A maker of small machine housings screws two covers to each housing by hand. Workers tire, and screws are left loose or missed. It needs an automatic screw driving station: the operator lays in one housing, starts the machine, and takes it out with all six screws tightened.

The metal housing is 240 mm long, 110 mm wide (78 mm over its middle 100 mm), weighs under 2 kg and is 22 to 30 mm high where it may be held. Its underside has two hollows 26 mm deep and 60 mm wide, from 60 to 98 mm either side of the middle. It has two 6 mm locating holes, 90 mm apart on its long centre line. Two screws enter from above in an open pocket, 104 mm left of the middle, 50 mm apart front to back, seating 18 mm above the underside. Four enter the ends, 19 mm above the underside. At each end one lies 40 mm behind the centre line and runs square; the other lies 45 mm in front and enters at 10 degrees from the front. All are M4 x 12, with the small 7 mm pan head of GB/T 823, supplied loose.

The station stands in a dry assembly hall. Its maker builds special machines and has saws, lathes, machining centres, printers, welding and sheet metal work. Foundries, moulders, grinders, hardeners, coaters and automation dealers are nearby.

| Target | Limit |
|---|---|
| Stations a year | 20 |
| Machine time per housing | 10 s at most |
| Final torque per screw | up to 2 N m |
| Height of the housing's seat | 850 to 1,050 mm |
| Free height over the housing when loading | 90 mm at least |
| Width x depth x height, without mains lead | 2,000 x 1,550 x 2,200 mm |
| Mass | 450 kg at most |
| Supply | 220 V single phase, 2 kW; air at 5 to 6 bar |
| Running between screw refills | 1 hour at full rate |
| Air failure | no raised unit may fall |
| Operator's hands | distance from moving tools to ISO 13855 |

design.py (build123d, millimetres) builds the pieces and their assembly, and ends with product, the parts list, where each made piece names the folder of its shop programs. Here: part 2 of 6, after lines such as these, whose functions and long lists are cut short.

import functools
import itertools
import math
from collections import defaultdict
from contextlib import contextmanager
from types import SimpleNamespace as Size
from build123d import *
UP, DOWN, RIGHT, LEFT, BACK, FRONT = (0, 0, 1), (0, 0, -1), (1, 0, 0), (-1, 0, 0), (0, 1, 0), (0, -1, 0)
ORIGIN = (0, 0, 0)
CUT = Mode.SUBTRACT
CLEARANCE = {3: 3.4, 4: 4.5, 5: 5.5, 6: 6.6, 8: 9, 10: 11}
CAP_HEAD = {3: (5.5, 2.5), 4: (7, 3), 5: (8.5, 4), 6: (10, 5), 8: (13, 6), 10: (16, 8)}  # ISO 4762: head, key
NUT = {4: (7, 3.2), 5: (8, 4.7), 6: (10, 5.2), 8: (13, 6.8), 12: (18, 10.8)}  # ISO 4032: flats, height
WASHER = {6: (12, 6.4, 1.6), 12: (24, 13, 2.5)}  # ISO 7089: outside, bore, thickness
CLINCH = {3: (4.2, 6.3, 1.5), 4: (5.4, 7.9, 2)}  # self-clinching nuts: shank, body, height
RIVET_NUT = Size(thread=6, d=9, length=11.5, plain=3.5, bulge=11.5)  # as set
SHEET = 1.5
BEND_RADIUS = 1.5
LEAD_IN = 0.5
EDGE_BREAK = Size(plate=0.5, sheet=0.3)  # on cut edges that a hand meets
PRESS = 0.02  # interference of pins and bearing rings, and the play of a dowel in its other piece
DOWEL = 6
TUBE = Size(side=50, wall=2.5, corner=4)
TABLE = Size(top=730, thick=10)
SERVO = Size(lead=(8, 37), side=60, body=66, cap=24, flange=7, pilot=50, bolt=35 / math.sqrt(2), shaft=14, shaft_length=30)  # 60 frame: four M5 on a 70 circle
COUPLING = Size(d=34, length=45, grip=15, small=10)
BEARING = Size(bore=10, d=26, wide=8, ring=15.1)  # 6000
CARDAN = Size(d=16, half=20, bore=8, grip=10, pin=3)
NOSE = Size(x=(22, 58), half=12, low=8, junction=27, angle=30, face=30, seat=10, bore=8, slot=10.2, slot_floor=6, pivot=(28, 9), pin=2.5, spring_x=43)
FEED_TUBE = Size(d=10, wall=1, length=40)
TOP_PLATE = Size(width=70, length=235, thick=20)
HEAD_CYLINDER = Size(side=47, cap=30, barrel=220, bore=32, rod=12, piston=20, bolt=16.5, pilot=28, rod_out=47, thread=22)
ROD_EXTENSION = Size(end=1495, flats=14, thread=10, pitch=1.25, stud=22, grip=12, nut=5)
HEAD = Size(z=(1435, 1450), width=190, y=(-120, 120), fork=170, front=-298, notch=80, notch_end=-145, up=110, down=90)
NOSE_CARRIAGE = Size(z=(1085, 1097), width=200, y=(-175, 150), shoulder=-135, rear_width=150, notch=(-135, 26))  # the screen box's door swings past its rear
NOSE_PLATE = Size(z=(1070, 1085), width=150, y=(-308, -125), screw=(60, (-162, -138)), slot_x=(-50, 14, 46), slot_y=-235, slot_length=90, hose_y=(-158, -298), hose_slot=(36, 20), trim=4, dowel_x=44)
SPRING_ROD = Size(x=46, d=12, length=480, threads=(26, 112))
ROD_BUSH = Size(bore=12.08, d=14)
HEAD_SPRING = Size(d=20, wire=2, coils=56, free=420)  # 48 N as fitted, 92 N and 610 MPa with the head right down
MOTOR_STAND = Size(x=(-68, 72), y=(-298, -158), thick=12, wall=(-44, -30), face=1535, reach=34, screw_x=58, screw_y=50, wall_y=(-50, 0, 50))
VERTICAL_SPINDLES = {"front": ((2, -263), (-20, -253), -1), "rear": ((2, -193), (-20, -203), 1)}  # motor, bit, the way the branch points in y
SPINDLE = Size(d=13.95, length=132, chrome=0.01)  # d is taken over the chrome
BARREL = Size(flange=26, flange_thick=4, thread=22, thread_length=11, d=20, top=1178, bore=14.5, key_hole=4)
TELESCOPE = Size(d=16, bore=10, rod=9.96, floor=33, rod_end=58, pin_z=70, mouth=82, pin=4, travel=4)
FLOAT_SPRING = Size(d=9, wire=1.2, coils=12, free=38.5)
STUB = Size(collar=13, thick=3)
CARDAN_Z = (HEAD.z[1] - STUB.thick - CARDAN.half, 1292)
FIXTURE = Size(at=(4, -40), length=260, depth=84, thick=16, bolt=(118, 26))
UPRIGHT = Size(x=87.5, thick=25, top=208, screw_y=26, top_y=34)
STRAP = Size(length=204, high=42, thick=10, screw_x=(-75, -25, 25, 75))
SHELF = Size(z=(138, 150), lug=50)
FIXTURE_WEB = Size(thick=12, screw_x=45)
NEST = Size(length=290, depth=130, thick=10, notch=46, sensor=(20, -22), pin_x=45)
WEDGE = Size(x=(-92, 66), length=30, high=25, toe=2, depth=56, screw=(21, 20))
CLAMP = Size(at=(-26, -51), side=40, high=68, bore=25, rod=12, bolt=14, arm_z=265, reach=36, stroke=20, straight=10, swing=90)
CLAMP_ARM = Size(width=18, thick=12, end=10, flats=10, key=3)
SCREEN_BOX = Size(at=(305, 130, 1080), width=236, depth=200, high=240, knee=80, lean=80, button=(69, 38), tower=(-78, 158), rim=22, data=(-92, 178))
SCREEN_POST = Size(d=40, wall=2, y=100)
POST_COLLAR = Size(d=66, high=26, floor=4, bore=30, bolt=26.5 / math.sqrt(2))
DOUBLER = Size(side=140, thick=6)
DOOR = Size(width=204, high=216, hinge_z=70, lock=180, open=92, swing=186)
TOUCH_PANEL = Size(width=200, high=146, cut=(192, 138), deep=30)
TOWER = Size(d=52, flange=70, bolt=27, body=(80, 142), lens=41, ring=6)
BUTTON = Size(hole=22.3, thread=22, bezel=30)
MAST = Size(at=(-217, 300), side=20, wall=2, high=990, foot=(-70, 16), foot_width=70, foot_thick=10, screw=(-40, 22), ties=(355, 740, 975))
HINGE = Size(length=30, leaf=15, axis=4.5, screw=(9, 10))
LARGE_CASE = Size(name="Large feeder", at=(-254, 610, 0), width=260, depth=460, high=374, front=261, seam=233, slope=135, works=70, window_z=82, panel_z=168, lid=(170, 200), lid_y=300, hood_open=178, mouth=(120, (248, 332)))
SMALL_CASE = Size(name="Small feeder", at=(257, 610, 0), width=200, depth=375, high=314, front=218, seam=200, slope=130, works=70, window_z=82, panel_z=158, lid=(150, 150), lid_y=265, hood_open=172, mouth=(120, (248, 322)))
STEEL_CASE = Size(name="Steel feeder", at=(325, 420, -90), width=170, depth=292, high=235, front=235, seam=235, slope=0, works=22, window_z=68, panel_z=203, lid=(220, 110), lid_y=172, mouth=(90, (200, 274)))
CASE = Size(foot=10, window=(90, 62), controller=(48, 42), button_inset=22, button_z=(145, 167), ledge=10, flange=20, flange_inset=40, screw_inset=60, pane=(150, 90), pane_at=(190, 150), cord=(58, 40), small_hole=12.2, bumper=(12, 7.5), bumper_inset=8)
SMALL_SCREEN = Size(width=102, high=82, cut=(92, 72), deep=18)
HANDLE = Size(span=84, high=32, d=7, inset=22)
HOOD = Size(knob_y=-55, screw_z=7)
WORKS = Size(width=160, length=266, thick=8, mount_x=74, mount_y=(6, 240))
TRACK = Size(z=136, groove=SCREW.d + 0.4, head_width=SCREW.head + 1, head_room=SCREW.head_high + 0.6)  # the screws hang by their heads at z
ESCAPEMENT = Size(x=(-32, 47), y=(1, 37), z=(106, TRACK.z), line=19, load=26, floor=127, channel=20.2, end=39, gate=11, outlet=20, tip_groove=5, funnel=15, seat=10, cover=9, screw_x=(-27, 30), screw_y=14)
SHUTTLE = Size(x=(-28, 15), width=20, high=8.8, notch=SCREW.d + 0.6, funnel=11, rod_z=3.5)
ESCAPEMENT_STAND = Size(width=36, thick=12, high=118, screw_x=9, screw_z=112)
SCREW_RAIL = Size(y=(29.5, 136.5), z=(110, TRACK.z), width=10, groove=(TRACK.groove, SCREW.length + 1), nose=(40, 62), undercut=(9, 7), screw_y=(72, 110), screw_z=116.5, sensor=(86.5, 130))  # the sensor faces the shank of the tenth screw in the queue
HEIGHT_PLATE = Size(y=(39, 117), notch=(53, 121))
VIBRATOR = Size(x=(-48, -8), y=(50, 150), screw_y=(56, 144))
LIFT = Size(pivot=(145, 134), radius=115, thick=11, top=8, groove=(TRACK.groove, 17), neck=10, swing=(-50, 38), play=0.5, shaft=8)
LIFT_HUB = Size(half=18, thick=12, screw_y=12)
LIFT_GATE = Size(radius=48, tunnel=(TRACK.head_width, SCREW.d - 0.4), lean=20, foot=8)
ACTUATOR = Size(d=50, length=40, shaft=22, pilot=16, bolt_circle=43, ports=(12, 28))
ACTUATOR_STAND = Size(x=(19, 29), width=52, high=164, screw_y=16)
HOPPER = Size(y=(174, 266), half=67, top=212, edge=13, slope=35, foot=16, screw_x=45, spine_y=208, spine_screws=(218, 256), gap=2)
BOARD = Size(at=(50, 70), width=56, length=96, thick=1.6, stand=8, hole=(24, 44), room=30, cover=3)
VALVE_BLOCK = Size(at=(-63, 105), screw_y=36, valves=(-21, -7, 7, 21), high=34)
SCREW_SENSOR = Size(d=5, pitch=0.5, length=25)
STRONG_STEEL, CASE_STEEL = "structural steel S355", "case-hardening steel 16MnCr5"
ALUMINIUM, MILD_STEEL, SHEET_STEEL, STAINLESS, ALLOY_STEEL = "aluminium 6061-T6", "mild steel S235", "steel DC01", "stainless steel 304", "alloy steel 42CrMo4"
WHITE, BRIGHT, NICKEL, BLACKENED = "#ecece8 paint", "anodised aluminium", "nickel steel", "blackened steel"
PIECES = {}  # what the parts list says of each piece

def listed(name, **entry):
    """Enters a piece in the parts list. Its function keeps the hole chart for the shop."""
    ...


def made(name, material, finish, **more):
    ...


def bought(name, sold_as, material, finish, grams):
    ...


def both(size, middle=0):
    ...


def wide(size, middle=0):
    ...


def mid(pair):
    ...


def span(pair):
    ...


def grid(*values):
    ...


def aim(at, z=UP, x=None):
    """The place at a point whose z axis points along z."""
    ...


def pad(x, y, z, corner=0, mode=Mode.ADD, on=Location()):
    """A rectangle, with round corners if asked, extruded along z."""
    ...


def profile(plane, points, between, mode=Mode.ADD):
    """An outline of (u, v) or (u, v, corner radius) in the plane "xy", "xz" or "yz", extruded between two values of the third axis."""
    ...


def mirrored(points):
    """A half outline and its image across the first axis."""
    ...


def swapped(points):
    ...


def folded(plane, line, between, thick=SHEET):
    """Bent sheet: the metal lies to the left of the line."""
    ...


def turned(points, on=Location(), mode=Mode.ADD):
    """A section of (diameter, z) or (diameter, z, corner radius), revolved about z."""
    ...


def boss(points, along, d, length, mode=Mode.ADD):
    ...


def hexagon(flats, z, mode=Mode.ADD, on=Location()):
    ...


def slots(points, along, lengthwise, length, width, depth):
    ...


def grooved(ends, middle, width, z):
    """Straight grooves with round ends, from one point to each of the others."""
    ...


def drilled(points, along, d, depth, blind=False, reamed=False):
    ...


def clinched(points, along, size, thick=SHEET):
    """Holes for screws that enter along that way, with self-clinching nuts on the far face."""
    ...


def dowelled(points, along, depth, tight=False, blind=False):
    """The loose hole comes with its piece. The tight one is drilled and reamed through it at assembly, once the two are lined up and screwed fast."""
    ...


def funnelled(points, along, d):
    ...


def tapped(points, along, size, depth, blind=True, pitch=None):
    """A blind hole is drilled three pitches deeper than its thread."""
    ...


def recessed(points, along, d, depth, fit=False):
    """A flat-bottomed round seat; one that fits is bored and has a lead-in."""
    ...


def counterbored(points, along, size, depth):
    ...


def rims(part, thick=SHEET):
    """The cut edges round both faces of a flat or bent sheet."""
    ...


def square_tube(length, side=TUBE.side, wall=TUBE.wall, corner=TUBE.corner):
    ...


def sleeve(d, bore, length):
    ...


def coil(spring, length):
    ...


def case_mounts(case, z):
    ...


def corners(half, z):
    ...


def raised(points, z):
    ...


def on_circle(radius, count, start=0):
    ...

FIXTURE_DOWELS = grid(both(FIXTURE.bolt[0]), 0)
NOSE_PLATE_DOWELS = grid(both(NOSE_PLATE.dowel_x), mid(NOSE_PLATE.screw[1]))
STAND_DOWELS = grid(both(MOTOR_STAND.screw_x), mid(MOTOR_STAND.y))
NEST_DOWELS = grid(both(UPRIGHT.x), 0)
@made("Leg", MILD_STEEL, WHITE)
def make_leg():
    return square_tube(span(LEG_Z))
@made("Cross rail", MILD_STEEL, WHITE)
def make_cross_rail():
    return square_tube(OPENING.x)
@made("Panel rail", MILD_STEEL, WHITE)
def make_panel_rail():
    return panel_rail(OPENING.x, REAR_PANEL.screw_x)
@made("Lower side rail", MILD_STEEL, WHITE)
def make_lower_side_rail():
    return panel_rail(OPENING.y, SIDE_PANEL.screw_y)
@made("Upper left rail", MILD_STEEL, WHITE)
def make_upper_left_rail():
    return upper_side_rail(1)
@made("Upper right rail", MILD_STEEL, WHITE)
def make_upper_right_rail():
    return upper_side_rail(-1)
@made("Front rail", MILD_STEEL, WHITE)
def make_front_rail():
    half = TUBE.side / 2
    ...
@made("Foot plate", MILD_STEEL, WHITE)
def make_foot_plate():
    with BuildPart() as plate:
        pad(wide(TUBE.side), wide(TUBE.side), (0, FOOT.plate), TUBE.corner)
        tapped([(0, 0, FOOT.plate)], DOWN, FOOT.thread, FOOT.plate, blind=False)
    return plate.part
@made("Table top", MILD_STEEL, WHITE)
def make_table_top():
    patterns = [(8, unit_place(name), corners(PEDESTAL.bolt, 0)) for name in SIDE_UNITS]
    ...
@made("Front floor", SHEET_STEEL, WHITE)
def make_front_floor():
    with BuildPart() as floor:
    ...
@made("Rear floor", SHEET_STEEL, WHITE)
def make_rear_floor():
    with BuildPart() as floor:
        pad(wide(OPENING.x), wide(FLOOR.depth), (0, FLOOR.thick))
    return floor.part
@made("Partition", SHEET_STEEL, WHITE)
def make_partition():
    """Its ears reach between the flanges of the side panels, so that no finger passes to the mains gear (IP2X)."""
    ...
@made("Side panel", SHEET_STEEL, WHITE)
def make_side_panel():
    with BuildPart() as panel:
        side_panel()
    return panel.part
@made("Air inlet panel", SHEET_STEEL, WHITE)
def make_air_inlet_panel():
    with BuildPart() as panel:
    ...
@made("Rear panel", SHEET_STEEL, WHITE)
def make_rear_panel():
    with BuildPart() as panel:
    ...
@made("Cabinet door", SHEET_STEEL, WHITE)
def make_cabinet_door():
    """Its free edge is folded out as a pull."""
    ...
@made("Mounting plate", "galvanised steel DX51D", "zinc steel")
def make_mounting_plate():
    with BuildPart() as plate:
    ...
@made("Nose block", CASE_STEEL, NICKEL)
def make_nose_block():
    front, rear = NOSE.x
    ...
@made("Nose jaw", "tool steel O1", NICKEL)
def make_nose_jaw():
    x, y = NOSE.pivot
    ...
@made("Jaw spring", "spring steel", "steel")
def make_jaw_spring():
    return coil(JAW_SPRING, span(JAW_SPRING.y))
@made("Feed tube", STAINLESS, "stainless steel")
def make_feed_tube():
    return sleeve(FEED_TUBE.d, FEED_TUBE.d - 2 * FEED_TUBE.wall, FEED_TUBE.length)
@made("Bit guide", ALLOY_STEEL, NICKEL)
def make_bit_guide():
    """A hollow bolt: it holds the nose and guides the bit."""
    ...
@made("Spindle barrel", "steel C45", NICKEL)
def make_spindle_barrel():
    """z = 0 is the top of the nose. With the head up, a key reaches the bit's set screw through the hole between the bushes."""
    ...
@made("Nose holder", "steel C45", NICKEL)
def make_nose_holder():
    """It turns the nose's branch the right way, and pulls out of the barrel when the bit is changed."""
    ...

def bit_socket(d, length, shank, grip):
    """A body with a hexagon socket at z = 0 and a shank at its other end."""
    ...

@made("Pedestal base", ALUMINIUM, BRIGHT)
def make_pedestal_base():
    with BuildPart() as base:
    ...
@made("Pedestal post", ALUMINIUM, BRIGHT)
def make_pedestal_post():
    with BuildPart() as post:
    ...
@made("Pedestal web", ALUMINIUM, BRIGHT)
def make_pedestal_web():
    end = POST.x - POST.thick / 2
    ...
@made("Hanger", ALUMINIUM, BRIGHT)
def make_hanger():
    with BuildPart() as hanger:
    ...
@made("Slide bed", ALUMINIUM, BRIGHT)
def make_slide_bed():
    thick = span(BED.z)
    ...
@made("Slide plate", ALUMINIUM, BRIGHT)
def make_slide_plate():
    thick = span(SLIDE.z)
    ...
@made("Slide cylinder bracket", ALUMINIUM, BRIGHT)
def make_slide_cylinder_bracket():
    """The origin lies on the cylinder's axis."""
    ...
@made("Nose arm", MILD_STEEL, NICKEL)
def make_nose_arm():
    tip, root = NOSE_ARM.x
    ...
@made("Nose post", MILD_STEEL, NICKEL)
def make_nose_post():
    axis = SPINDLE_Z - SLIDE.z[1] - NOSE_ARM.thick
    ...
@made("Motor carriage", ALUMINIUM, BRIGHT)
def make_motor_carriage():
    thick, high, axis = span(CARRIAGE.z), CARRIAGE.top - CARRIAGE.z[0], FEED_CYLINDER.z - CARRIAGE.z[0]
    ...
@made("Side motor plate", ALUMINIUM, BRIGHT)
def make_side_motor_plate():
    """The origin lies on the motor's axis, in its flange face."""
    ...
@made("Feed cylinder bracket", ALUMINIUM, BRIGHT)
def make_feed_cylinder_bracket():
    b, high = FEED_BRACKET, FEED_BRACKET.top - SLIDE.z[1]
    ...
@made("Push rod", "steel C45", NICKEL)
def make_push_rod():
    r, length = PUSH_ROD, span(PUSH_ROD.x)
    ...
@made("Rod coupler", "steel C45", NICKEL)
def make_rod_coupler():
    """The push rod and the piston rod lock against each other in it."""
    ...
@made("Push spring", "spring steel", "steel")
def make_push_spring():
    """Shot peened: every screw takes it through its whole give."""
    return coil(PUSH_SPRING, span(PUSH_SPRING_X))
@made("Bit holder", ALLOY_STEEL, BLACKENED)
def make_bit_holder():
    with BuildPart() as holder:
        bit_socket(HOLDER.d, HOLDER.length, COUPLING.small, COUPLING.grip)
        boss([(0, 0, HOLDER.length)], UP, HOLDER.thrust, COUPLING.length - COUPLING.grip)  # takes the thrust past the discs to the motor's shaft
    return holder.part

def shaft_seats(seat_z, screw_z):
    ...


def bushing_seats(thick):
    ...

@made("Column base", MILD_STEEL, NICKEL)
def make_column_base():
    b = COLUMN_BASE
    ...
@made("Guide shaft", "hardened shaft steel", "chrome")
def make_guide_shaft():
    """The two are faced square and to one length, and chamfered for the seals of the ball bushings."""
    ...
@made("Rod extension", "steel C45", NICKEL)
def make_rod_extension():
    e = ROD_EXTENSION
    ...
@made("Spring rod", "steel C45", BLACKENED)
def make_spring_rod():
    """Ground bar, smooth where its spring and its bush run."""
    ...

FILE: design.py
@made("Top plate", ALUMINIUM, BRIGHT)
def make_top_plate():
    t = TOP_PLATE
    with BuildPart() as plate:
        pad(wide(t.width), wide(t.length), (0, t.thick), 3)
        shaft_seats(0, t.thick)
        recessed([ORIGIN], UP, HEAD_CYLINDER.pilot + 0.2, t.thick)
        counterbored(corners((HEAD_CYLINDER.bolt,) * 2, 0), UP, 6, t.thick)
    return plate.part


STAND_Y = mid(MOTOR_STAND.y)
STAND_SCREWS = grid(both(MOTOR_STAND.screw_x), both(MOTOR_STAND.screw_y, STAND_Y))
WALL_SCREWS = grid(mid(MOTOR_STAND.wall), [STAND_Y + y for y in MOTOR_STAND.wall_y])
WALL_Z = (HEAD.z[1] + MOTOR_STAND.thick, MOTOR_STAND.face - MOTOR_STAND.thick)
MOTOR_AXES = [motor for motor, _, _ in VERTICAL_SPINDLES.values()]
BIT_AXES = [bit for _, bit, _ in VERTICAL_SPINDLES.values()]


@made("Head plate", ALUMINIUM, BRIGHT)
def make_head_plate():
    h, thick = HEAD, span(HEAD.z)
    with BuildPart() as plate:
        profile("xy", swapped(mirrored([(h.y[1], h.width / 2, 4), (h.y[0], h.width / 2, 2), (h.y[0], h.fork / 2, 6.5), (h.front, h.fork / 2, 4),
                                        (h.front, h.notch / 2, 2), (h.notch_end, h.notch / 2, 10)])), (0, thick))
        bushing_seats(thick)
        drilled(grid(both(SPRING_ROD.x), 0, thick), DOWN, ROD_BUSH.d, thick, reamed=True)
        tapped([(0, 0, thick)], DOWN, 10, thick, blind=False, pitch=1.25)
        tapped(raised(STAND_SCREWS, thick), DOWN, 6, thick, blind=False)
        dowelled(raised(STAND_DOWELS, thick), DOWN, thick, tight=True)
    return plate.part


@made("Nose carriage plate", ALUMINIUM, BRIGHT)
def make_nose_carriage_plate():
    c, thick = NOSE_CARRIAGE, span(NOSE_CARRIAGE.z)
    with BuildPart() as plate:
        profile("xy", swapped(mirrored([(c.y[1], c.rear_width / 2, 3), (c.shoulder, c.rear_width / 2, 6.5), (c.shoulder, c.width / 2, 3), (c.y[0], c.width / 2, 3)])), (0, thick))
        pad(wide(c.notch[1], BIT_AXES[1][0]), (c.y[0] - 20, c.notch[0]), (0, thick), 9, CUT)
        bushing_seats(thick)
        tapped(grid(both(SPRING_ROD.x), 0, thick), DOWN, SPRING_ROD.d, thick, blind=False)
        drilled(grid(both(NOSE_PLATE.screw[0]), NOSE_PLATE.screw[1], thick), DOWN, CLEARANCE[6], thick)
        dowelled(raised(NOSE_PLATE_DOWELS, thick), DOWN, thick)
    return plate.part


@made("Nose plate", ALUMINIUM, BRIGHT)
def make_nose_plate():
    p, thick = NOSE_PLATE, span(NOSE_PLATE.z)
    with BuildPart() as plate:
        pad(wide(p.width), p.y, (0, thick), 3)
        slots(grid(p.slot_x, p.slot_y, 0), UP, BACK, p.slot_length, 9, thick)  # for the tooling of other work, and empty here
        slots(grid(BIT_AXES[1][0], p.hose_y, 0), UP, BACK, *p.hose_slot, thick)
        slots(raised(BIT_AXES, 0), UP, BACK, BARREL.thread + 2 * p.trim, BARREL.thread + 0.1, thick)  # each barrel is slid over its screw hole and clamped by its nut
        tapped(grid(both(p.screw[0]), p.screw[1], thick), DOWN, 6, thick, blind=False)
        dowelled(raised(NOSE_PLATE_DOWELS, thick), DOWN, thick, tight=True)
    return plate.part


@made("Motor stand foot", ALUMINIUM, BRIGHT)
def make_motor_stand_foot():
    thick = MOTOR_STAND.thick
    with BuildPart() as foot:
        pad(MOTOR_STAND.x, MOTOR_STAND.y, (0, thick), 2)
        recessed([(*axis, 0) for axis in MOTOR_AXES], UP, BEARING.d - 4, thick)
        recessed([(*axis, 0) for axis in MOTOR_AXES], UP, BEARING.d - PRESS, BEARING.wide, fit=True)
        drilled(raised(STAND_SCREWS, 0), UP, CLEARANCE[6], thick)
        dowelled(raised(STAND_DOWELS, 0), UP, thick)
        counterbored(raised(WALL_SCREWS, 0), UP, 5, thick)
    return foot.part


@made("Motor stand wall", ALUMINIUM, BRIGHT)
def make_motor_stand_wall():
    with BuildPart() as wall:
        pad(wide(span(MOTOR_STAND.wall)), wide(span(MOTOR_STAND.y)), (0, span(WALL_Z)))
        tapped(grid(0, MOTOR_STAND.wall_y, 0), UP, 5, 12)
        tapped(grid(0, MOTOR_STAND.wall_y, span(WALL_Z)), DOWN, 5, 12)
    return wall.part


@made("Twin motor plate", ALUMINIUM, BRIGHT)
def make_twin_motor_plate():
    thick = MOTOR_STAND.thick
    with BuildPart() as plate:
        pad((MOTOR_STAND.wall[0], MOTOR_STAND.reach), MOTOR_STAND.y, (0, thick))
        counterbored(raised(WALL_SCREWS, thick), DOWN, 5, thick)
        for x, y in MOTOR_AXES:
            recessed([(x, y, thick)], DOWN, SERVO.pilot, thick, fit=True)
            tapped(grid(both(SERVO.bolt, x), both(SERVO.bolt, y), thick), DOWN, 5, thick, blind=False)
    return plate.part


def cross_pin_hole(z):
    drilled([(0, CARDAN.bore / 2, z)], FRONT, CARDAN.pin - PRESS, CARDAN.bore, reamed=True)


@made("Stub shaft", ALLOY_STEEL, BLACKENED)
def make_stub_shaft():
    """z = 0 is the shoulder under the bearing, which takes the bit's thrust; the seat is k6."""
    low, top = -STUB.thick - CARDAN.grip, MOTOR_STAND.face - SERVO.shaft_length - COUPLING.length + 2 * COUPLING.grip - HEAD.z[1]
    with BuildPart() as shaft:
        turned([(0, low), (CARDAN.bore - 2 * LEAD_IN, low), (CARDAN.bore, low + LEAD_IN), (CARDAN.bore, -STUB.thick), (STUB.collar, -STUB.thick), (STUB.collar, 0),
                (BEARING.bore + PRESS / 2, 0), (BEARING.bore + PRESS / 2, BEARING.wide), (BEARING.bore, BEARING.wide + 1), (BEARING.bore, top - LEAD_IN), (BEARING.bore - 2 * LEAD_IN, top), (0, top)])
        cross_pin_hole(low + CARDAN.grip / 2)
    return shaft.part


CARDAN_SPAN = math.dist((*MOTOR_AXES[0], CARDAN_Z[0]), (*BIT_AXES[0], CARDAN_Z[1]))


@made("Drive sleeve", ALLOY_STEEL, NICKEL)
def make_drive_sleeve():
    """The lower half of the telescopic shaft, hardened at its slots and packed with grease. z runs from the middle of the lower joint to that of the upper one."""
    t, low = TELESCOPE, CARDAN.half - CARDAN.grip
    with BuildPart() as outer:
        turned([(0, low), (CARDAN.bore - 2 * LEAD_IN, low), (CARDAN.bore, low + LEAD_IN), (CARDAN.bore, CARDAN.half), (t.d, CARDAN.half), (t.d, t.mouth - 1), (t.d - 2, t.mouth), (0, t.mouth)])
        drilled([(0, 0, t.mouth)], DOWN, t.bore, t.mouth - t.floor, blind=True, reamed=True)
        slots([(0, t.d / 2, t.pin_z - t.travel / 2)], FRONT, UP, t.pin + t.travel + 0.05, t.pin + 0.05, t.d)
        cross_pin_hole(low + CARDAN.grip / 2)
    return outer.part


@made("Drive rod", ALLOY_STEEL, NICKEL)
def make_drive_rod():
    t, shoulder = TELESCOPE, CARDAN_SPAN - CARDAN.half
    top = shoulder + CARDAN.grip
    with BuildPart() as rod:
        turned([(0, t.rod_end), (t.rod - 2 * LEAD_IN, t.rod_end), (t.rod, t.rod_end + LEAD_IN), (t.rod, shoulder),
                (CARDAN.bore, shoulder), (CARDAN.bore, top - LEAD_IN), (CARDAN.bore - 2 * LEAD_IN, top), (0, top)])
        drilled([(0, t.bore / 2, t.pin_z)], FRONT, t.pin - PRESS, t.bore, reamed=True)
        cross_pin_hole(top - CARDAN.grip / 2)
    return rod.part


@made("Float spring", "spring steel", "steel")
def make_float_spring():
    """It keeps the bit in its screw when the other spindle lags."""
    return coil(FLOAT_SPRING, TELESCOPE.rod_end - TELESCOPE.floor)


@made("Bit spindle", ALLOY_STEEL, "chrome")
def make_bit_spindle():
    with BuildPart() as spindle:
        bit_socket(SPINDLE.d, SPINDLE.length, CARDAN.bore, CARDAN.grip)
        cross_pin_hole(SPINDLE.length + CARDAN.grip / 2)
    return spindle.part


HEAD_SPRING_Z = (NOSE_CARRIAGE.z[1] + NUT[SPRING_ROD.d][1] + WASHER[SPRING_ROD.d][2], HEAD.z[0])


@made("Head spring", "spring steel", BLACKENED)
def make_head_spring():
    return coil(HEAD_SPRING, span(HEAD_SPRING_Z))


# ---------------------------------------------------------------- fixture

INNER_X = UPRIGHT.x - UPRIGHT.thick / 2
NEST_TOP = UPRIGHT.top + NEST.thick
CLAMP_AXES = (CLAMP.at, (-CLAMP.at[0], -CLAMP.at[1]))
WEDGE_SCREWS = grid([x + WEDGE.screw[0] for x in WEDGE.x], both(WEDGE.screw[1] / 2))
WORK_PINS = grid(both(NEST.pin_x), 0)  # they enter two holes of the workpiece


@made("Fixture base", ALUMINIUM, BRIGHT)
def make_fixture_base():
    f = FIXTURE
    with BuildPart() as base:
        pad(wide(f.length), wide(f.depth), (0, f.thick), 2)
        drilled(corners(f.bolt, 0), UP, CLEARANCE[8], f.thick)
        counterbored(corners((UPRIGHT.x, UPRIGHT.screw_y), 0), UP, 6, f.thick)
        dowelled(raised(FIXTURE_DOWELS, 0), UP, f.thick)
        tapped(grid(STRAP.screw_x, -f.depth / 2, f.thick / 2), BACK, 5, 14)
    return base.part


@made("Fixture upright", ALUMINIUM, BRIGHT)
def make_fixture_upright():
    u, high = UPRIGHT, UPRIGHT.top - FIXTURE.thick
    with BuildPart() as upright:
        pad(wide(u.thick), wide(FIXTURE.depth), (0, high))
        counterbored(grid(u.thick / 2, both(u.screw_y), mid(SHELF.z) - FIXTURE.thick), LEFT, 5, u.thick)
        tapped(grid(0, both(u.screw_y), 0), UP, 6, 14)
        tapped(grid(0, both(u.top_y), high), DOWN, 5, 14)
        dowelled([(0, 0, high)], DOWN, 11, tight=True, blind=True)
    return upright.part


@made("Fixture strap", ALUMINIUM, BRIGHT)
def make_fixture_strap():
    with BuildPart() as strap:
        pad(wide(STRAP.length), (-STRAP.thick, 0), (0, STRAP.high))
        counterbored(grid(STRAP.screw_x, -STRAP.thick, FIXTURE.thick / 2), BACK, 5, STRAP.thick)
    return strap.part


@made("Fixture shelf", ALUMINIUM, BRIGHT)
def make_fixture_shelf():
    thick, edge = span(SHELF.z), -FIXTURE.depth / 2
    (left, right), tip = wide(SHELF.lug, CLAMP.at[0]), CLAMP.at[1] - CLAMP.side / 2
    half = [(-INNER_X, edge), (left, edge, 6.5), (left, tip, 3), (right, tip, 3), (right, edge, 6.5), (INNER_X, edge)]
    with BuildPart() as shelf:
        profile("xy", half + [(-p[0], -p[1], *p[2:]) for p in half], (0, thick))
        for x, y in CLAMP_AXES:
            drilled(grid(both(CLAMP.bolt, x), both(CLAMP.bolt, y), 0), UP, CLEARANCE[5], thick)
        drilled(grid(both(FIXTURE_WEB.screw_x), 0, 0), UP, CLEARANCE[5], thick)
        drilled([(*NEST.sensor, 0)], UP, 9, thick)
        tapped(grid(INNER_X, both(UPRIGHT.screw_y), thick / 2), LEFT, 5, 13)
        tapped(grid(-INNER_X, both(UPRIGHT.screw_y), thick / 2), RIGHT, 5, 13)
    return shelf.part


@made("Fixture web", ALUMINIUM, BRIGHT)
def make_fixture_web():
    with BuildPart() as web:
        pad(both(INNER_X - 0.5), wide(FIXTURE_WEB.thick), (0, UPRIGHT.top - SHELF.z[1] - 0.5))
        tapped(grid(both(FIXTURE_WEB.screw_x), 0, 0), UP, 5, 11)
    return web.part


@made("Nest plate", MILD_STEEL, NICKEL)
def make_nest_plate():
    with BuildPart() as plate:
        pad(wide(NEST.length), wide(NEST.depth), (0, NEST.thick), 2)
        for x, y in CLAMP_AXES:
            pad(wide(NEST.notch, x), wide(NEST.notch, y), (0, NEST.thick), 6.5, CUT)
        counterbored(corners((UPRIGHT.x, UPRIGHT.top_y), NEST.thick), DOWN, 5, NEST.thick)
        counterbored(raised(WEDGE_SCREWS, 0), UP, 4, NEST.thick)
        dowelled(raised(NEST_DOWELS, NEST.thick), DOWN, NEST.thick)
        drilled(raised(WORK_PINS, NEST.thick), DOWN, DOWEL - PRESS, NEST.thick, reamed=True)
        tapped([(*NEST.sensor, NEST.thick)], DOWN, 8, NEST.thick, blind=False, pitch=1)  # M8 x 1 proximity switch
    return plate.part


@made("Nest wedge", ALUMINIUM, BRIGHT)
def make_nest_wedge():
    w = WEDGE
    with BuildPart() as wedge:
        profile("xz", [(0, 0), (w.length, 0), (w.length, w.high), (w.length - w.toe, w.high), (0, w.toe)], wide(w.depth))
        tapped(grid(w.screw[0], wide(w.screw[1]), 0), UP, 4, 9)
    return wedge.part


@made("Clamp arm", "steel C45", BLACKENED)
def make_clamp_arm():
    a = CLAMP_ARM
    with BuildPart() as arm:
        pad((-a.end, CLAMP.reach + a.end), wide(a.width), (0, a.thick), 4)
        pad(wide(a.flats + 0.1), wide(a.width), (0, a.key), mode=CUT)
        drilled(grid((0, CLAMP.reach), 0, a.thick), DOWN, CLEARANCE[6], a.thick)
    return arm.part


# ---------------------------------------------------------------- screen box and mast

def on_slope(low, high):
    """The middle of a sloping front between two (y, z), with z pointing out of it."""
    return aim((0, mid((low[0], high[0])), mid((low[1], high[1]))), (0, low[1] - high[1], high[0] - low[0]), RIGHT)


def hinge_screws(places, leaf):
    """Where the screws of the fixed leaves (1) or of the moving ones (-1) enter the sheet."""
    return [tuple((place * Pos(x, leaf * HINGE.screw[1], SHEET * (leaf < 0))).position) for place in places for x in both(HINGE.screw[0])]


SCREEN_FACE = on_slope((0, SCREEN_BOX.knee), (SCREEN_BOX.lean, SCREEN_BOX.high))
TOWER_SCREWS = [(SCREEN_BOX.tower[0] + TOWER.bolt * math.cos(a), SCREEN_BOX.tower[1] + TOWER.bolt * math.sin(a)) for a in map(math.radians, (0, 120, 240))]
DOOR_HINGES = [Pos(x, 0, 0) for x in both(DOOR.hinge_z)]
DOOR_FRAME = aim((-DOOR.width / 2 + 2, SCREEN_BOX.depth + SHEET, SCREEN_BOX.high / 2), BACK, DOWN)


@made("Screen box shell", SHEET_STEEL, WHITE)
def make_screen_box_shell():
    b = SCREEN_BOX
    with BuildPart() as shell:
        folded("yz", [(b.depth, b.high), (b.lean, b.high), (0, b.knee), (0, 0), (b.depth, 0)], wide(b.width - 2 * SHEET))
        pad(wide(TOUCH_PANEL.cut[0]), wide(TOUCH_PANEL.cut[1]), (-SHEET, 0), mode=CUT, on=SCREEN_FACE)
        boss(grid(both(b.button[0]), 0, b.button[1]), BACK, BUTTON.hole, SHEET, CUT)  # IEC 60947-5-1, 22 mm
        boss([(0, SCREEN_POST.y, 0)], UP, POST_COLLAR.bore, SHEET, CUT)
        boss([(*b.tower, b.high)], DOWN, 14, SHEET, CUT)
        boss([(*b.data, 0)], UP, CASE.small_hole, SHEET, CUT)
        drilled(grid(both(POST_COLLAR.bolt), both(POST_COLLAR.bolt, SCREEN_POST.y), 0), UP, CLEARANCE[5], SHEET)
        clinched(raised(TOWER_SCREWS, b.high), DOWN, 3)
    return shell.part


@made("Screen box doubler", MILD_STEEL, "zinc steel")
def make_screen_box_doubler():
    with BuildPart() as doubler:
        pad(wide(DOUBLER.side), wide(DOUBLER.side), (0, DOUBLER.thick), 20)
        boss([ORIGIN], UP, POST_COLLAR.bore, DOUBLER.thick, CUT)
        tapped(corners((POST_COLLAR.bolt,) * 2, 0), UP, 5, DOUBLER.thick, blind=False)
    return doubler.part


@made("Screen box side", SHEET_STEEL, WHITE)
def make_screen_box_side():
    b, r = SCREEN_BOX, BEND_RADIUS + SHEET
    with BuildPart() as side:
        profile("yz", [(b.depth, b.high), (b.lean, b.high, r), (0, b.knee, r), (0, 0, r), (b.depth, 0)], wide(SHEET))
        chamfer(rims(side), EDGE_BREAK.sheet)
    return side.part


@made("Screen box back", SHEET_STEEL, WHITE)
def make_screen_box_back():
    b = SCREEN_BOX
    with BuildPart() as back:
        pad(wide(b.width), (b.depth, b.depth + SHEET), (0, b.high))
        pad(wide(b.width - 2 * b.rim), (b.depth, b.depth + SHEET), (b.rim, b.high - b.rim), mode=CUT)
        chamfer(rims(back), EDGE_BREAK.sheet)
        clinched(hinge_screws([DOOR_FRAME * place for place in DOOR_HINGES], 1), FRONT, 3)
    return back.part


def flap(sheet, width, length, hinges):
    """A sheet that lies on its frame; its hinges' axis runs along x."""
    pad(wide(width), (-length, -1), (0, SHEET), 4)
    chamfer(rims(sheet), EDGE_BREAK.sheet)
    clinched(hinge_screws(hinges, -1), DOWN, 3)


@made("Screen box door", SHEET_STEEL, WHITE)
def make_screen_box_door():
    with BuildPart() as door:
        flap(door, DOOR.high, DOOR.width, DOOR_HINGES)
        boss([(0, -DOOR.lock, 0)], UP, 16.2, SHEET, CUT)
    return door.part


POST_Z = (TABLE.top + POST_COLLAR.floor, SCREEN_BOX.at[2] - POST_COLLAR.floor)


@made("Screen post", STAINLESS, "chrome")
def make_screen_post():
    return sleeve(SCREEN_POST.d, SCREEN_POST.d - 2 * SCREEN_POST.wall, span(POST_Z))


@made("Post collar", ALUMINIUM, BRIGHT)
def make_post_collar():
    c, seat = POST_COLLAR, SCREEN_POST.d + 0.2
    with BuildPart() as collar:
        turned([(c.bore, 0), (c.d, 0), (c.d, c.high - 1), (c.d - 2, c.high), (seat + 1, c.high), (seat, c.high - LEAD_IN), (seat, c.floor), (c.bore, c.floor)])
        drilled(corners((c.bolt, c.bolt), c.high), DOWN, CLEARANCE[5], c.high)
        tapped([(c.d / 2, 0, mid((c.floor, c.high)))], LEFT, 6, (c.d - seat) / 2 + 0.5, blind=False)
    return collar.part


@made("Cable mast", STRONG_STEEL, WHITE)
def make_cable_mast():
    with BuildPart() as mast:
        add(square_tube(MAST.high - MAST.foot_thick, MAST.side, MAST.wall, MAST.wall + 1))
        chamfer(mast.edges().group_by(Axis.Z)[-1], EDGE_BREAK.plate)
    return mast.part


@made("Mast foot", STRONG_STEEL, WHITE)
def make_mast_foot():
    with BuildPart() as foot:
        pad(MAST.foot, wide(MAST.foot_width), (0, MAST.foot_thick), 3)
        drilled(grid(MAST.screw[0], both(MAST.screw[1]), 0), UP, CLEARANCE[6], MAST.foot_thick)
    return foot.part


# ---------------------------------------------------------------- feeder cases

def lid_hinges(case):
    return [Pos(x, 0, 0) for x in both(case.lid[0] / 2 - 35)]


def hood_hinges(case):
    return [Pos(x, case.slope + 24, case.high) for x in both(case.width / 2 - 45)]


def lid_frame(case):
    """The line of the lid's hinges: at the rear of a case with a hood, along the side of the other."""
    if case.slope:
        return Pos(0, case.lid_y + case.lid[1] / 2, case.high)
    return Location((case.lid[1] / 2, case.lid_y, case.high), (0, 0, -90))


def hood_face(case):
    return on_slope((0, case.front), (case.slope, case.high)) * Pos(0, 0, SHEET)


def handle_screws(case):
    return grid(wide(HANDLE.span), HANDLE.inset - case.lid[1], 0)


def case_buttons(case):
    return grid(case.width / 2 - CASE.button_inset, 0, CASE.button_z)


def cover_screws(case, x):
    return grid(x, (CASE.screw_inset, case.depth - CASE.screw_inset), CASE.foot + CASE.flange - 7)


def feeder_tub(case):
    half, flange_y = case.width / 2 - SHEET, (CASE.flange_inset, case.depth - CASE.flange_inset)
    with BuildPart() as tub:
        folded("yz", [(0, case.front - SHEET), (0, CASE.foot), (case.depth, CASE.foot), (case.depth, case.high - SHEET)], both(half))
        for edge in both(half):
            pad(both(5, edge), both(span(flange_y) / 2 + 3, mid(flange_y)), (CASE.foot, CASE.foot + SHEET), mode=CUT)
        folded("xz", [(-half, CASE.foot + CASE.flange), (-half, CASE.foot), (half, CASE.foot), (half, CASE.foot + CASE.flange)], flange_y)
        clinched(cover_screws(case, half), LEFT, 3)
        clinched(cover_screws(case, -half), RIGHT, 3)
        pad(wide(CASE.window[0]), wide(CASE.window[1]), (0, SHEET), 4, CUT, aim((0, 0, case.window_z), BACK))
        pad(wide(CASE.controller[0]), (0, SHEET), wide(CASE.controller[1], case.panel_z), mode=CUT)
        boss([*case_buttons(case), *grid(both(CASE.cord[0]), 0, CASE.cord[1])], BACK, CASE.small_hole, SHEET, CUT)
        drilled(case_mounts(case, CASE.foot), UP, CLEARANCE[5], SHEET)
        if case.slope:
            clinched([(0, 0, case.seam + HOOD.screw_z)], BACK, 3)
    return tub.part


def feeder_side(case, pane=False):
    r = BEND_RADIUS + SHEET
    brow = [(case.slope, case.high, 2), (0, case.front, 2)] if case.slope else [(0, case.high)]
    with BuildPart() as side:
        profile("yz", [(0, CASE.foot, r), (case.depth, CASE.foot, r), (case.depth, case.high), *brow], wide(SHEET))
        chamfer(rims(side), EDGE_BREAK.sheet)
        drilled(cover_screws(case, SHEET / 2), LEFT, 4, SHEET)
        if pane:
            pad(wide(SHEET), wide(CASE.pane[0] - 30, CASE.pane_at[0]), wide(CASE.pane[1] - 30, CASE.pane_at[1]), mode=CUT)
            clinched(grid(SHEET / 2, wide(CASE.pane[0] - 14, CASE.pane_at[0]), wide(CASE.pane[1] - 14, CASE.pane_at[1])), LEFT, 3)
    return side.part


def feeder_roof(case):
    hinges = [lid_frame(case) * place for place in lid_hinges(case)] + (hood_hinges(case) if case.slope else [])
    with BuildPart() as roof:
        pad(wide(case.width - 2 * SHEET), (case.slope + 2 * bool(case.slope), case.depth), (case.high - SHEET, case.high))
        pad(wide(case.mouth[0]), case.mouth[1], (case.high - SHEET, case.high), 5, CUT)  # it lies wholly over the hopper
        boss(hinge_screws(hinges, -1), DOWN, CLINCH[3][1] + 4, 2 * SHEET, CUT)
        chamfer(rims(roof), EDGE_BREAK.sheet)
        clinched(hinge_screws(hinges, 1), DOWN, 3)
        if case.slope:
            boss([(lid_frame(case) * Pos(screw)).position for screw in handle_screws(case)], DOWN, 8.5, SHEET, CUT)
    return roof.part


def feeder_hood(case):
    with BuildPart() as hood:
        folded("yz", [(0, case.seam), (0, case.front), (case.slope, case.high), (case.slope + 23, case.high)], wide(case.width))
        chamfer(rims(hood), EDGE_BREAK.sheet)
        pad(wide(SMALL_SCREEN.cut[0]), wide(SMALL_SCREEN.cut[1]), (-SHEET, 0), mode=CUT, on=hood_face(case))
        clinched(hinge_screws(hood_hinges(case), -1), DOWN, 3)
        drilled([(hood_face(case) * Pos(0, HOOD.knob_y)).position], -Plane(hood_face(case)).z_dir, CLEARANCE[4], SHEET)
        drilled([(0, 0, case.seam + HOOD.screw_z)], FRONT, 4, SHEET)
    return hood.part


WORKS_Z = CASE.foot + SHEET + WORKS.thick


def feeder_chute(case):
    """Two of these angles make the duct from the roof's mouth down to the hopper."""
    x, y = case.mouth[0] / 2, span(case.mouth[1]) / 2
    with BuildPart() as chute:
        folded("xy", [(-x - SHEET, y), (x, y), (x, -y)], (WORKS_Z + HOPPER.top + HOPPER.gap, case.high - SHEET))
    return chute.part


def feeder_lid(case):
    with BuildPart() as lid:
        flap(lid, *case.lid, lid_hinges(case))
        if case.slope:
            drilled(handle_screws(case), UP, CLEARANCE[4], SHEET)
        else:
            boss([(case.lid_y - mid(case.mouth[1]), HANDLE.inset - case.lid[1], 0)], UP, 20, SHEET, CUT)  # finger hole
            chamfer(lid.edges(Select.LAST).filter_by(GeomType.CIRCLE), EDGE_BREAK.sheet)
    return lid.part


@made("Large feeder tub", SHEET_STEEL, WHITE)
def make_large_feeder_tub():
    return feeder_tub(LARGE_CASE)


@made("Large feeder side", SHEET_STEEL, WHITE)
def make_large_feeder_side():
    return feeder_side(LARGE_CASE)


@made("Large feeder roof", SHEET_STEEL, WHITE)
def make_large_feeder_roof():
    return feeder_roof(LARGE_CASE)


@made("Large feeder chute", SHEET_STEEL, WHITE)
def make_large_feeder_chute():
    return feeder_chute(LARGE_CASE)


@made("Large feeder hood", SHEET_STEEL, WHITE)
def make_large_feeder_hood():
    return feeder_hood(LARGE_CASE)


@made("Large feeder lid", STAINLESS, "stainless steel")
def make_large_feeder_lid():
    return feeder_lid(LARGE_CASE)


@made("Small feeder tub", SHEET_STEEL, WHITE)
def make_small_feeder_tub():
    return feeder_tub(SMALL_CASE)


@made("Small feeder side", SHEET_STEEL, WHITE)
def make_small_feeder_side():
    return feeder_side(SMALL_CASE)


@made("Small feeder roof", SHEET_STEEL, WHITE)
def make_small_feeder_roof():
    return feeder_roof(SMALL_CASE)


@made("Small feeder chute", SHEET_STEEL, WHITE)
def make_small_feeder_chute():
    return feeder_chute(SMALL_CASE)


@made("Small feeder hood", SHEET_STEEL, WHITE)
def make_small_feeder_hood():
    return feeder_hood(SMALL_CASE)


@made("Small feeder lid", STAINLESS, "stainless steel")
def make_small_feeder_lid():
    return feeder_lid(SMALL_CASE)


@made("Steel feeder tub", STAINLESS, "stainless steel")
def make_steel_feeder_tub():
    return feeder_tub(STEEL_CASE)


@made("Steel feeder side", STAINLESS, "stainless steel")
def make_steel_feeder_side():
    return feeder_side(STEEL_CASE)


@made("Steel feeder face", STAINLESS, "stainless steel")
def make_steel_feeder_face():
    return feeder_side(STEEL_CASE, pane=True)


@made("Steel feeder roof", STAINLESS, "stainless steel")
def make_steel_feeder_roof():
    return feeder_roof(STEEL_CASE)


@made("Steel feeder lid", STAINLESS, "stainless steel")
def make_steel_feeder_lid():
    return feeder_lid(STEEL_CASE)

@made("Feeder window", "acrylic", "#17181a plastic")
def make_feeder_window():
    with BuildPart() as pane:
        pad(wide(CASE.pane[0]), wide(CASE.pane[1]), (0, 3), 4)
        drilled(grid(wide(CASE.pane[0] - 14), wide(CASE.pane[1] - 14), 0), UP, 4, 3)
    return pane.part


# ---------------------------------------------------------------- feeder works

STAND_FEET = grid(both(ESCAPEMENT_STAND.screw_x), ESCAPEMENT.y[1] + ESCAPEMENT_STAND.thick / 2) + grid(mid(ACTUATOR_STAND.x), both(ACTUATOR_STAND.screw_y, LIFT.pivot[0]))
HOPPER_FEET = grid(both(HOPPER.screw_x), HOPPER.y[0] + HOPPER.foot - 6)
SPINE_FEET = grid(0, HOPPER.spine_screws)
BOARD_FEET = grid(both(BOARD.hole[0], BOARD.at[0]), both(BOARD.hole[1], BOARD.at[1]))
UNIT_FEET = grid(mid(VIBRATOR.x), VIBRATOR.screw_y) + grid(VALVE_BLOCK.at[0], both(VALVE_BLOCK.screw_y, VALVE_BLOCK.at[1]))
COVER_SCREWS = grid(ESCAPEMENT.screw_x, both(ESCAPEMENT.screw_y, ESCAPEMENT.line))
OUTLETS = grid(both(ESCAPEMENT.outlet), ESCAPEMENT.line)
SHUTTLE_Z = ESCAPEMENT.floor + SHUTTLE.rod_z
HUB_X = (LIFT.thick / 2, LIFT.thick / 2 + LIFT_HUB.thick)
ACTUATOR_BOLTS = on_circle(ACTUATOR.bolt_circle / 2, 3, 90)


@made("Feeder base", ALUMINIUM, BRIGHT)
def make_feeder_base():
    with BuildPart() as base:
        pad(wide(WORKS.width), (0, WORKS.length), (-WORKS.thick, 0), 4)
        drilled(grid(both(WORKS.mount_x), WORKS.mount_y, -WORKS.thick), UP, CLEARANCE[5], WORKS.thick)
        counterbored(raised(STAND_FEET + SPINE_FEET, -WORKS.thick), UP, 4, WORKS.thick)
        counterbored(raised(HOPPER_FEET, -WORKS.thick), UP, 3, WORKS.thick)
        tapped(raised(BOARD_FEET, -WORKS.thick), UP, 3, WORKS.thick, blind=False)
        tapped(raised(UNIT_FEET, -WORKS.thick), UP, 4, WORKS.thick, blind=False)
    return base.part


@made("Escapement stand", ALUMINIUM, BRIGHT)
def make_escapement_stand():
    s = ESCAPEMENT_STAND
    with BuildPart() as stand:
        pad(wide(s.width), (0, s.thick), (0, s.high))
        drilled(grid(both(s.screw_x), 0, s.screw_z), BACK, CLEARANCE[4], s.thick)
        tapped(grid(both(s.screw_x), s.thick / 2, 0), UP, 4, 10)
    return stand.part


@made("Escapement block", CASE_STEEL, BLACKENED)
def make_escapement_block():
    """The groove in the channel's floor leads the screw's tip, as the cover leads its head, so that it comes upright to the funnel."""
    e, low = ESCAPEMENT, TRACK.z - SCREW_RAIL.groove[1]
    with BuildPart() as block:
        pad(e.x, e.y, e.z)
        pad((e.x[0] - 10, e.end), wide(e.channel, e.line), (e.floor, e.z[1]), 3.5, CUT)
        pad(wide(e.gate), (e.line, e.y[1]), (e.floor, e.z[1]), mode=CUT)
        grooved(OUTLETS, (0, e.load), e.tip_groove, (low, e.floor))
        pad(wide(e.tip_groove + 1), (e.load, e.y[1]), (low, e.floor), mode=CUT)
        drilled(raised(OUTLETS, e.floor), DOWN, NOSE.bore, e.floor - e.z[0])
        funnelled(raised(OUTLETS, e.floor), DOWN, e.funnel)
        recessed(raised(OUTLETS, e.z[0]), UP, FEED_TUBE.d + 0.05, e.seat)
        tapped(raised(COVER_SCREWS, e.z[1]), DOWN, 3, 8)
        tapped(grid(both(ESCAPEMENT_STAND.screw_x), e.y[1], ESCAPEMENT_STAND.screw_z), FRONT, 4, 10)
        tapped([(e.x[1], e.line, SHUTTLE_Z)], LEFT, 8, e.x[1] - e.end, blind=False, pitch=1)
    return block.part


@made("Escapement cover", CASE_STEEL, BLACKENED)
def make_escapement_cover():
    """Its groove is a cam: as the shuttle moves, it pushes the head off the ledges and into the drop hole."""
    e = ESCAPEMENT
    with BuildPart() as cover:
        pad(e.x, e.y, (0, e.cover), 1)
        grooved(OUTLETS, (0, e.load), TRACK.head_width, (0, TRACK.head_room))
        pad(wide(e.gate), (e.load, e.y[1]), (0, TRACK.head_room), mode=CUT)
        drilled(raised(COVER_SCREWS, e.cover), DOWN, CLEARANCE[3], e.cover)
        tapped(raised(OUTLETS, e.cover), DOWN, 5, e.cover - TRACK.head_room, blind=False)
        tapped([(0, e.load, e.cover)], DOWN, SCREW_SENSOR.d, e.cover - TRACK.head_room, blind=False, pitch=SCREW_SENSOR.pitch)
    return cover.part


@made("Shuttle", CASE_STEEL, BLACKENED)
def make_shuttle():
    """Each notch is as wide as the shank, takes one screw off the rail and carries it by its head; the flank holds back the next."""
    s, notches = SHUTTLE, (-ESCAPEMENT.outlet, 0)
    with BuildPart() as shuttle:
        pad(s.x, wide(s.width), (0, s.high), 1)
        for x in notches:
            pad(wide(s.notch, x), (0, s.width / 2), (0, s.high), mode=CUT)
        drilled(grid(notches, 0, s.high), DOWN, NOSE.bore, s.high)
        funnelled(grid(notches, 0, s.high), DOWN, s.funnel)
        tapped([(s.x[1], 0, s.rod_z)], LEFT, 3, 7)
    return shuttle.part


@made("Screw rail", ALLOY_STEEL, NICKEL)
def make_screw_rail():
    r, under = SCREW_RAIL, ESCAPEMENT.floor + 0.5
    (front, rear), (low, top) = r.y, r.z
    with BuildPart() as rail:
        profile("yz", [(front, top), (front, under), (r.nose[0], under, 6), (r.nose[1], low), (rear - r.undercut[0], low), (rear, low + r.undercut[1]), (rear, top)], wide(r.width))
        pad(wide(r.groove[0]), r.y, (top - r.groove[1], top), mode=CUT)
        drilled(grid(r.width / 2, r.screw_y, r.screw_z), LEFT, CLEARANCE[4], r.width)
        tapped([(-r.width / 2, *r.sensor)], RIGHT, SCREW_SENSOR.d, (r.width - r.groove[0]) / 2, blind=False, pitch=SCREW_SENSOR.pitch)
    return rail.part


@made("Height plate", STAINLESS, "stainless steel")
def make_height_plate():
    """It keeps the heads from climbing on each other."""
    r, p = SCREW_RAIL, HEIGHT_PLATE
    with BuildPart() as plate:
        folded("xz", [(-r.width / 2, TRACK.z + TRACK.head_room), (r.width / 2, TRACK.z + TRACK.head_room), (r.width / 2, r.z[0])], p.y)
        pad((0, r.width), (p.y[0], p.notch[0]), (r.z[0], p.notch[1]), mode=CUT)
        drilled(grid(r.width / 2, r.screw_y, r.screw_z), RIGHT, CLEARANCE[4], SHEET)
    return plate.part


@made("Lift board", ALUMINIUM, BRIGHT)
def make_lift_board():
    """A quadrant with a groove along its top edge; the origin is its pivot. Its round nose keeps the same gap to the rail at every angle."""
    far, half, hub = LIFT.radius + 10, LIFT.thick / 2, LIFT_HUB.half
    with BuildPart() as board:
        profile("yz", [(0, LIFT.top), (0, -LIFT.top), (LIFT.neck, -LIFT.top, 5.2), (LIFT.neck, -far), (far, -far), (far, LIFT.top)], both(half))
        boss([(-half, 0, 0)], RIGHT, 2 * LIFT.radius, LIFT.thick, Mode.INTERSECT)
        boss([(-half, 0, 0)], RIGHT, 2 * LIFT.top, LIFT.thick)
        profile("yz", [(-hub, LIFT.top), (-hub, -hub, 6), (hub, -hub, 6), (hub, LIFT.top)], HUB_X)
        pad(wide(LIFT.groove[0]), both(far), (LIFT.top - LIFT.groove[1], LIFT.top), mode=CUT)
        drilled([(HUB_X[1], 0, 0)], LEFT, LIFT.shaft, LIFT_HUB.thick, blind=True, reamed=True)
        tapped(grid(mid(HUB_X), both(LIFT_HUB.screw_y), LIFT.top), DOWN, 4, 10)
        tapped([(mid(HUB_X), 0, -hub)], UP, 5, hub - LIFT.shaft / 2 + 1, blind=False)
    return board.part


@made("Lift gate", ALUMINIUM, BRIGHT)
def make_lift_gate():
    """It rides on the lift board and fills the slot in the hopper's front. Its tunnel is lower than a shank is thick: only hanging screws pass, the others slide back."""
    g, hub = LIFT_GATE, LIFT_HUB.half
    with BuildPart() as gate:
        profile("yz", [(0, LIFT.top), (g.radius + 1, LIFT.top), (g.radius + 1, g.radius + 1), (-g.lean, g.radius + 1)], wide(LIFT.thick))
        boss([(-LIFT.thick / 2, 0, 0)], RIGHT, 2 * g.radius, LIFT.thick, Mode.INTERSECT)
        pad(HUB_X, both(hub), (LIFT.top, LIFT.top + g.foot))
        pad(wide(g.tunnel[0]), both(g.radius), (LIFT.top, LIFT.top + g.tunnel[1]), mode=CUT)
        drilled(grid(mid(HUB_X), both(LIFT_HUB.screw_y), LIFT.top), UP, CLEARANCE[4], g.foot)
    return gate.part


@made("Actuator stand", ALUMINIUM, BRIGHT)
def make_actuator_stand():
    s, thick = ACTUATOR_STAND, span(ACTUATOR_STAND.x)
    with BuildPart() as stand:
        pad((0, thick), wide(s.width), (0, s.high))
        recessed([(0, 0, LIFT.pivot[1])], RIGHT, ACTUATOR.pilot, thick, fit=True)
        counterbored([(0, y, LIFT.pivot[1] + z) for y, z in ACTUATOR_BOLTS], RIGHT, 5, thick)
        tapped(grid(thick / 2, both(s.screw_y), 0), UP, 4, 10)
    return stand.part


HOPPER_SLOT = LIFT.thick / 2 + LIFT.play
LOWERED = Pos(0, *LIFT.pivot) * Rot(LIFT.swing[0], 0, 0)  # the hopper's valley runs along the lowered board, whose top lies under its edges
VALLEY_END = math.sqrt((LIFT.radius + LIFT.play) ** 2 - HOPPER.edge ** 2)


def by_valley(along, above):
    return tuple((LOWERED * Pos(0, along, above)).position)[1:]


def trough_place(side):
    """The middle of the sheet's lower edge; x runs up its slope, y down the valley."""
    return LOWERED * Pos(side * HOPPER_SLOT, 0, HOPPER.edge) * Rot(0, side * (90 - HOPPER.slope) - 90, 0) * Pos(0, 0, -side * SHEET / 2)


@made("Hopper trough", STAINLESS, "stainless steel")
def make_hopper_trough():
    """One half of the floor."""
    under = Plane(trough_place(1) * Pos(0, 0, -SHEET / 2))
    width = (HOPPER.half - under.origin.X) / under.x_dir.X
    front = [(x, (HOPPER.y[0] - under.origin.Y - x * under.x_dir.Y) / under.y_dir.Y) for x in (0, width)]
    with BuildPart() as trough:
        profile("xy", [*front, (width, VALLEY_END), (0, VALLEY_END)], wide(SHEET))
    return trough.part


@made("Hopper front", STAINLESS, "stainless steel")
def make_hopper_front():
    h, (y, z) = HOPPER, LIFT.pivot
    below, above = (math.sqrt((radius + LIFT.play) ** 2 - (h.y[0] - SHEET - y) ** 2) for radius in (LIFT.radius + 1, LIFT_GATE.radius))
    with BuildPart() as front:
        folded("yz", [(h.y[0] - SHEET, h.top), (h.y[0] - SHEET, 0), (h.y[0] + h.foot, 0)], both(h.half + SHEET))
        pad(both(HOPPER_SLOT), (h.y[0] - SHEET, h.y[0]), (z - below, z + above), mode=CUT)
        clinched(raised(HOPPER_FEET, 0), UP, 3)
    return front.part


HOPPER_TOE = by_valley(VALLEY_END, HOPPER.edge - 3)
HOPPER_KNEE = HOPPER_TOE[1] + (HOPPER.y[1] - HOPPER_TOE[0]) * math.tan(math.radians(90 + LIFT.swing[0]))


@made("Hopper back", STAINLESS, "stainless steel")
def make_hopper_back():
    """One on each side of the spine."""
    h = HOPPER
    with BuildPart() as back:
        folded("yz", [(h.y[1], h.top), (h.y[1], HOPPER_KNEE), HOPPER_TOE], wide(h.half - HOPPER_SLOT))
    return back.part


@made("Hopper side", STAINLESS, "stainless steel")
def make_hopper_side():
    h, low, heel = HOPPER, HOPPER_KNEE - 10, HOPPER.y[1] - 10
    with BuildPart() as side:
        profile("yz", [(h.y[0], h.top), (h.y[0], low - (heel - h.y[0]) * math.tan(math.radians(LIFT.swing[0]))), (heel, low), (h.y[1] + SHEET, low), (h.y[1] + SHEET, h.top)], wide(SHEET))
    return side.part


@made("Hopper spine", STAINLESS, "stainless steel")
def make_hopper_spine():
    """Its hollow edge follows the board's rim over the whole swing, so that no screw is nipped."""
    h = HOPPER
    with BuildPart() as spine:
        pad(both(HOPPER_SLOT), (h.spine_y, h.y[1] + SHEET), (0, h.top))
        boss([(-HOPPER_SLOT, *LIFT.pivot)], RIGHT, 2 * (LIFT.radius + LIFT.play), 2 * HOPPER_SLOT, CUT)
        tapped(raised(SPINE_FEET, 0), UP, 4, 10)
    return spine.part


@made("Board cover", "acrylic", "clear")
def make_board_cover():
    with BuildPart() as cover:
        pad(wide(BOARD.width + 2), wide(BOARD.length + 2), (0, BOARD.cover), 4)
        drilled(corners(BOARD.hole, 0), UP, CLEARANCE[3], BOARD.cover)
    return cover.part


@made("Feeder board", "FR4", "green plastic")
def make_feeder_board():
    with BuildPart() as board:
        pad(wide(BOARD.width), wide(BOARD.length), (0, BOARD.thick))
        drilled(corners(BOARD.hole, 0), UP, 3.2, BOARD.thick)
    return board.part


# ---------------------------------------------------------------- standard parts

@functools.cache
def make_cap_screw(size, length):
    PIECES[f"Cap screw M{size}x{length}"] = {"bought": f"ISO4762 M{size}x{length}", "finish": "zinc steel"}
    head, key = CAP_HEAD[size]
    with BuildPart() as screw:
        turned([(0, -length), (size, -length), (size, 0), (head, 0), (head, size), (0, size)])
        hexagon(key, (size / 2, size), CUT)
    return screw.part


@functools.cache
def make_button_screw(size, length):
    PIECES[f"Button screw M{size}x{length}"] = {"bought": f"ISO7380 M{size}x{length}", "finish": "zinc steel"}
    head, high = 1.9 * size, 0.55 * size
    with BuildPart() as screw:
        turned([(0, -length), (size, -length), (size, 0), (head, 0), (head, high / 4), (head / 2, high), (0, high)])
        hexagon(0.65 * size, (high / 3, high), CUT)
    return screw.part


@functools.cache
def make_set_screw(size, length):
    PIECES[f"Set screw M{size}x{length}"] = {"bought": f"ISO4026 M{size}x{length}"}
    with BuildPart() as screw:
        boss([ORIGIN], DOWN, size, length)
        hexagon(size / 2, (-1.5, 0), CUT)
    return screw.part


@functools.cache
def make_nut(size):
    PIECES[f"Nut M{size}"] = {"bought": f"ISO4032 M{size}"}
    flats, high = NUT[size]
    with BuildPart() as nut:
        hexagon(flats, (0, high))
        boss([ORIGIN], UP, size, high, CUT)
    return nut.part


@functools.cache
def make_washer(size):
    PIECES[f"Washer M{size}"] = {"bought": f"ISO7089 M{size}"}
    return sleeve(*WASHER[size])


@functools.cache
def make_pin(d, length):
    PIECES[f"Pin {d}x{length}"] = {"bought": f"ISO2338 {d}x{length}"}
    with BuildPart() as pin:
        turned([(0, 0), (0.8 * d, 0), (d, 0.1 * d), (d, length - 0.1 * d), (0.8 * d, length), (0, length)])
    return pin.part


@functools.cache
def make_clinch_nut(size):
    PIECES[f"Clinch nut M{size}"] = {"bought": f"CLINCH M{size}"}  # of the hardened stainless kind in stainless sheet
    shank, body, high = CLINCH[size]
    with BuildPart() as nut:
        turned([(size, -0.9), (shank, -0.9), (shank, 0), (body, 0), (body, high), (size, high)])
    return nut.part


@listed("Rivet nut", bought="blind rivet nut M6, flush head, ribbed, for a 9 mm hole", material=MILD_STEEL, finish="zinc steel", grams=3.5, set=True)
def make_rivet_nut():
    n = RIVET_NUT
    with BuildPart() as nut:
        boss([ORIGIN], DOWN, n.d, n.length)
        boss([(0, 0, -TUBE.wall)], DOWN, n.bulge, n.plain - TUBE.wall)
        boss([ORIGIN], DOWN, n.thread + 1, n.plain, CUT)
        tapped([(0, 0, -n.plain)], DOWN, n.thread, n.length - n.plain, blind=False)
    return nut.part


@listed("Lock nut", bought="ISO7040 M6")
def make_lock_nut():
    with BuildPart() as nut:
        hexagon(NUT[6][0], (0, NUT[6][1]))
        boss([ORIGIN], UP, 9, 7)
        boss([ORIGIN], UP, 6, 7, CUT)
    return nut.part


@listed("Lid bumper", bought="FOOT 12x7.5")
def make_lid_bumper():
    d, high = CASE.bumper
    with BuildPart() as bumper:
        turned([(0, -high), (d - 2, -high), (d, 0), (0, 0)])
    return bumper.part


@listed("Rod nut", bought="ISO4035 M10x1.25")
def make_rod_nut():
    with BuildPart() as nut:
        hexagon(16, (0, ROD_EXTENSION.nut))
        boss([ORIGIN], UP, ROD_EXTENSION.thread, ROD_EXTENSION.nut, CUT)
    return nut.part


@listed("Bearing inner ring", bought="BEARING 6000")
def make_bearing_inner_ring():
    return sleeve(BEARING.ring, BEARING.bore, BEARING.wide)


@listed("Bearing outer ring", bought="BEARING 6000")
def make_bearing_outer_ring():
    return sleeve(BEARING.d, BEARING.ring + 0.1, BEARING.wide)


# ---------------------------------------------------------------- bought drives and guides

SERVO_UNIT = "AC servo motor, 60 frame, 220 V 400 W, 1.27 N m, 3000 rpm, with 17 bit encoder"
LONG_RAIL_UNIT = "profile rail MGN15 x 270 with two MGN15C blocks"
SHORT_RAIL_UNIT = "profile rail MGN15 x 190 with an MGN15H block"
SLIDE_CYLINDER_UNIT = "compact air cylinder SDAJ, bore 20 x 100, with stroke nut"
FEED_CYLINDER_UNIT = "round air cylinder MA, bore 16 x 100"
HEAD_CYLINDER_UNIT = "tie-rod air cylinder SC, bore 32 x 200, cushioned"
CLAMP_UNIT = "swing clamp air cylinder MK, bore 25: it swings 90 degrees in 10 of its stroke, then clamps straight down for 10"
CARDAN_UNIT = "universal joint DIN 808, 16 x 8"
BLACK, SILVER = "black plastic", "aluminium"


def servo_section(z):
    pad(wide(SERVO.side), wide(SERVO.side), z)
    for x, y in grid(both(SERVO.side / 2), both(SERVO.side / 2)):
        pad(wide(20.5, x), wide(20.5, y), z, 4, CUT)


@bought("Servo motor", SERVO_UNIT, ALUMINIUM, SILVER, 780)
def make_servo_motor():
    s = SERVO
    with BuildPart() as motor:
        servo_section((-s.body, -s.flange))
        pad(wide(s.side), wide(s.side), (-s.flange, 0), 4)
        boss([ORIGIN], UP, s.pilot - 0.02, 3)
        turned([(0, -s.body + 2), (s.shaft + 0.1, -s.body + 2), (s.shaft + 0.1, -58.2), (31, -58.2), (31, -7.8), (s.shaft + 0.1, -7.8), (s.shaft + 0.1, 3), (0, 3)], mode=CUT)
        boss(corners((s.bolt, s.bolt), 0), DOWN, CLEARANCE[5], s.flange, CUT)
    return motor.part


@bought("Servo encoder cap", SERVO_UNIT, "PBT-GF30", BLACK, 120)
def make_servo_encoder_cap():
    """With the keyed encoder and power plugs on its +y side."""
    s, top = SERVO, SERVO.side / 2
    with BuildPart() as cap:
        servo_section((-s.body - s.cap, -s.body))
        pad((-14, 2), (top, top + 13), (-s.body - s.cap + 2, -s.body), 2)
        pad((-2, 14), (top, top + 13), (-s.body - 2, -s.body + 24), 2)
    return cap.part


@bought("Servo rotor", SERVO_UNIT, "steel C45", "steel", 300)
def make_servo_rotor():
    s = SERVO
    with BuildPart() as rotor:
        turned([(0, -s.body + 3), (s.shaft, -s.body + 3), (s.shaft, -58), (30, -58), (30, -8), (s.shaft, -8), (s.shaft, s.shaft_length), (0, s.shaft_length)])
    return rotor.part
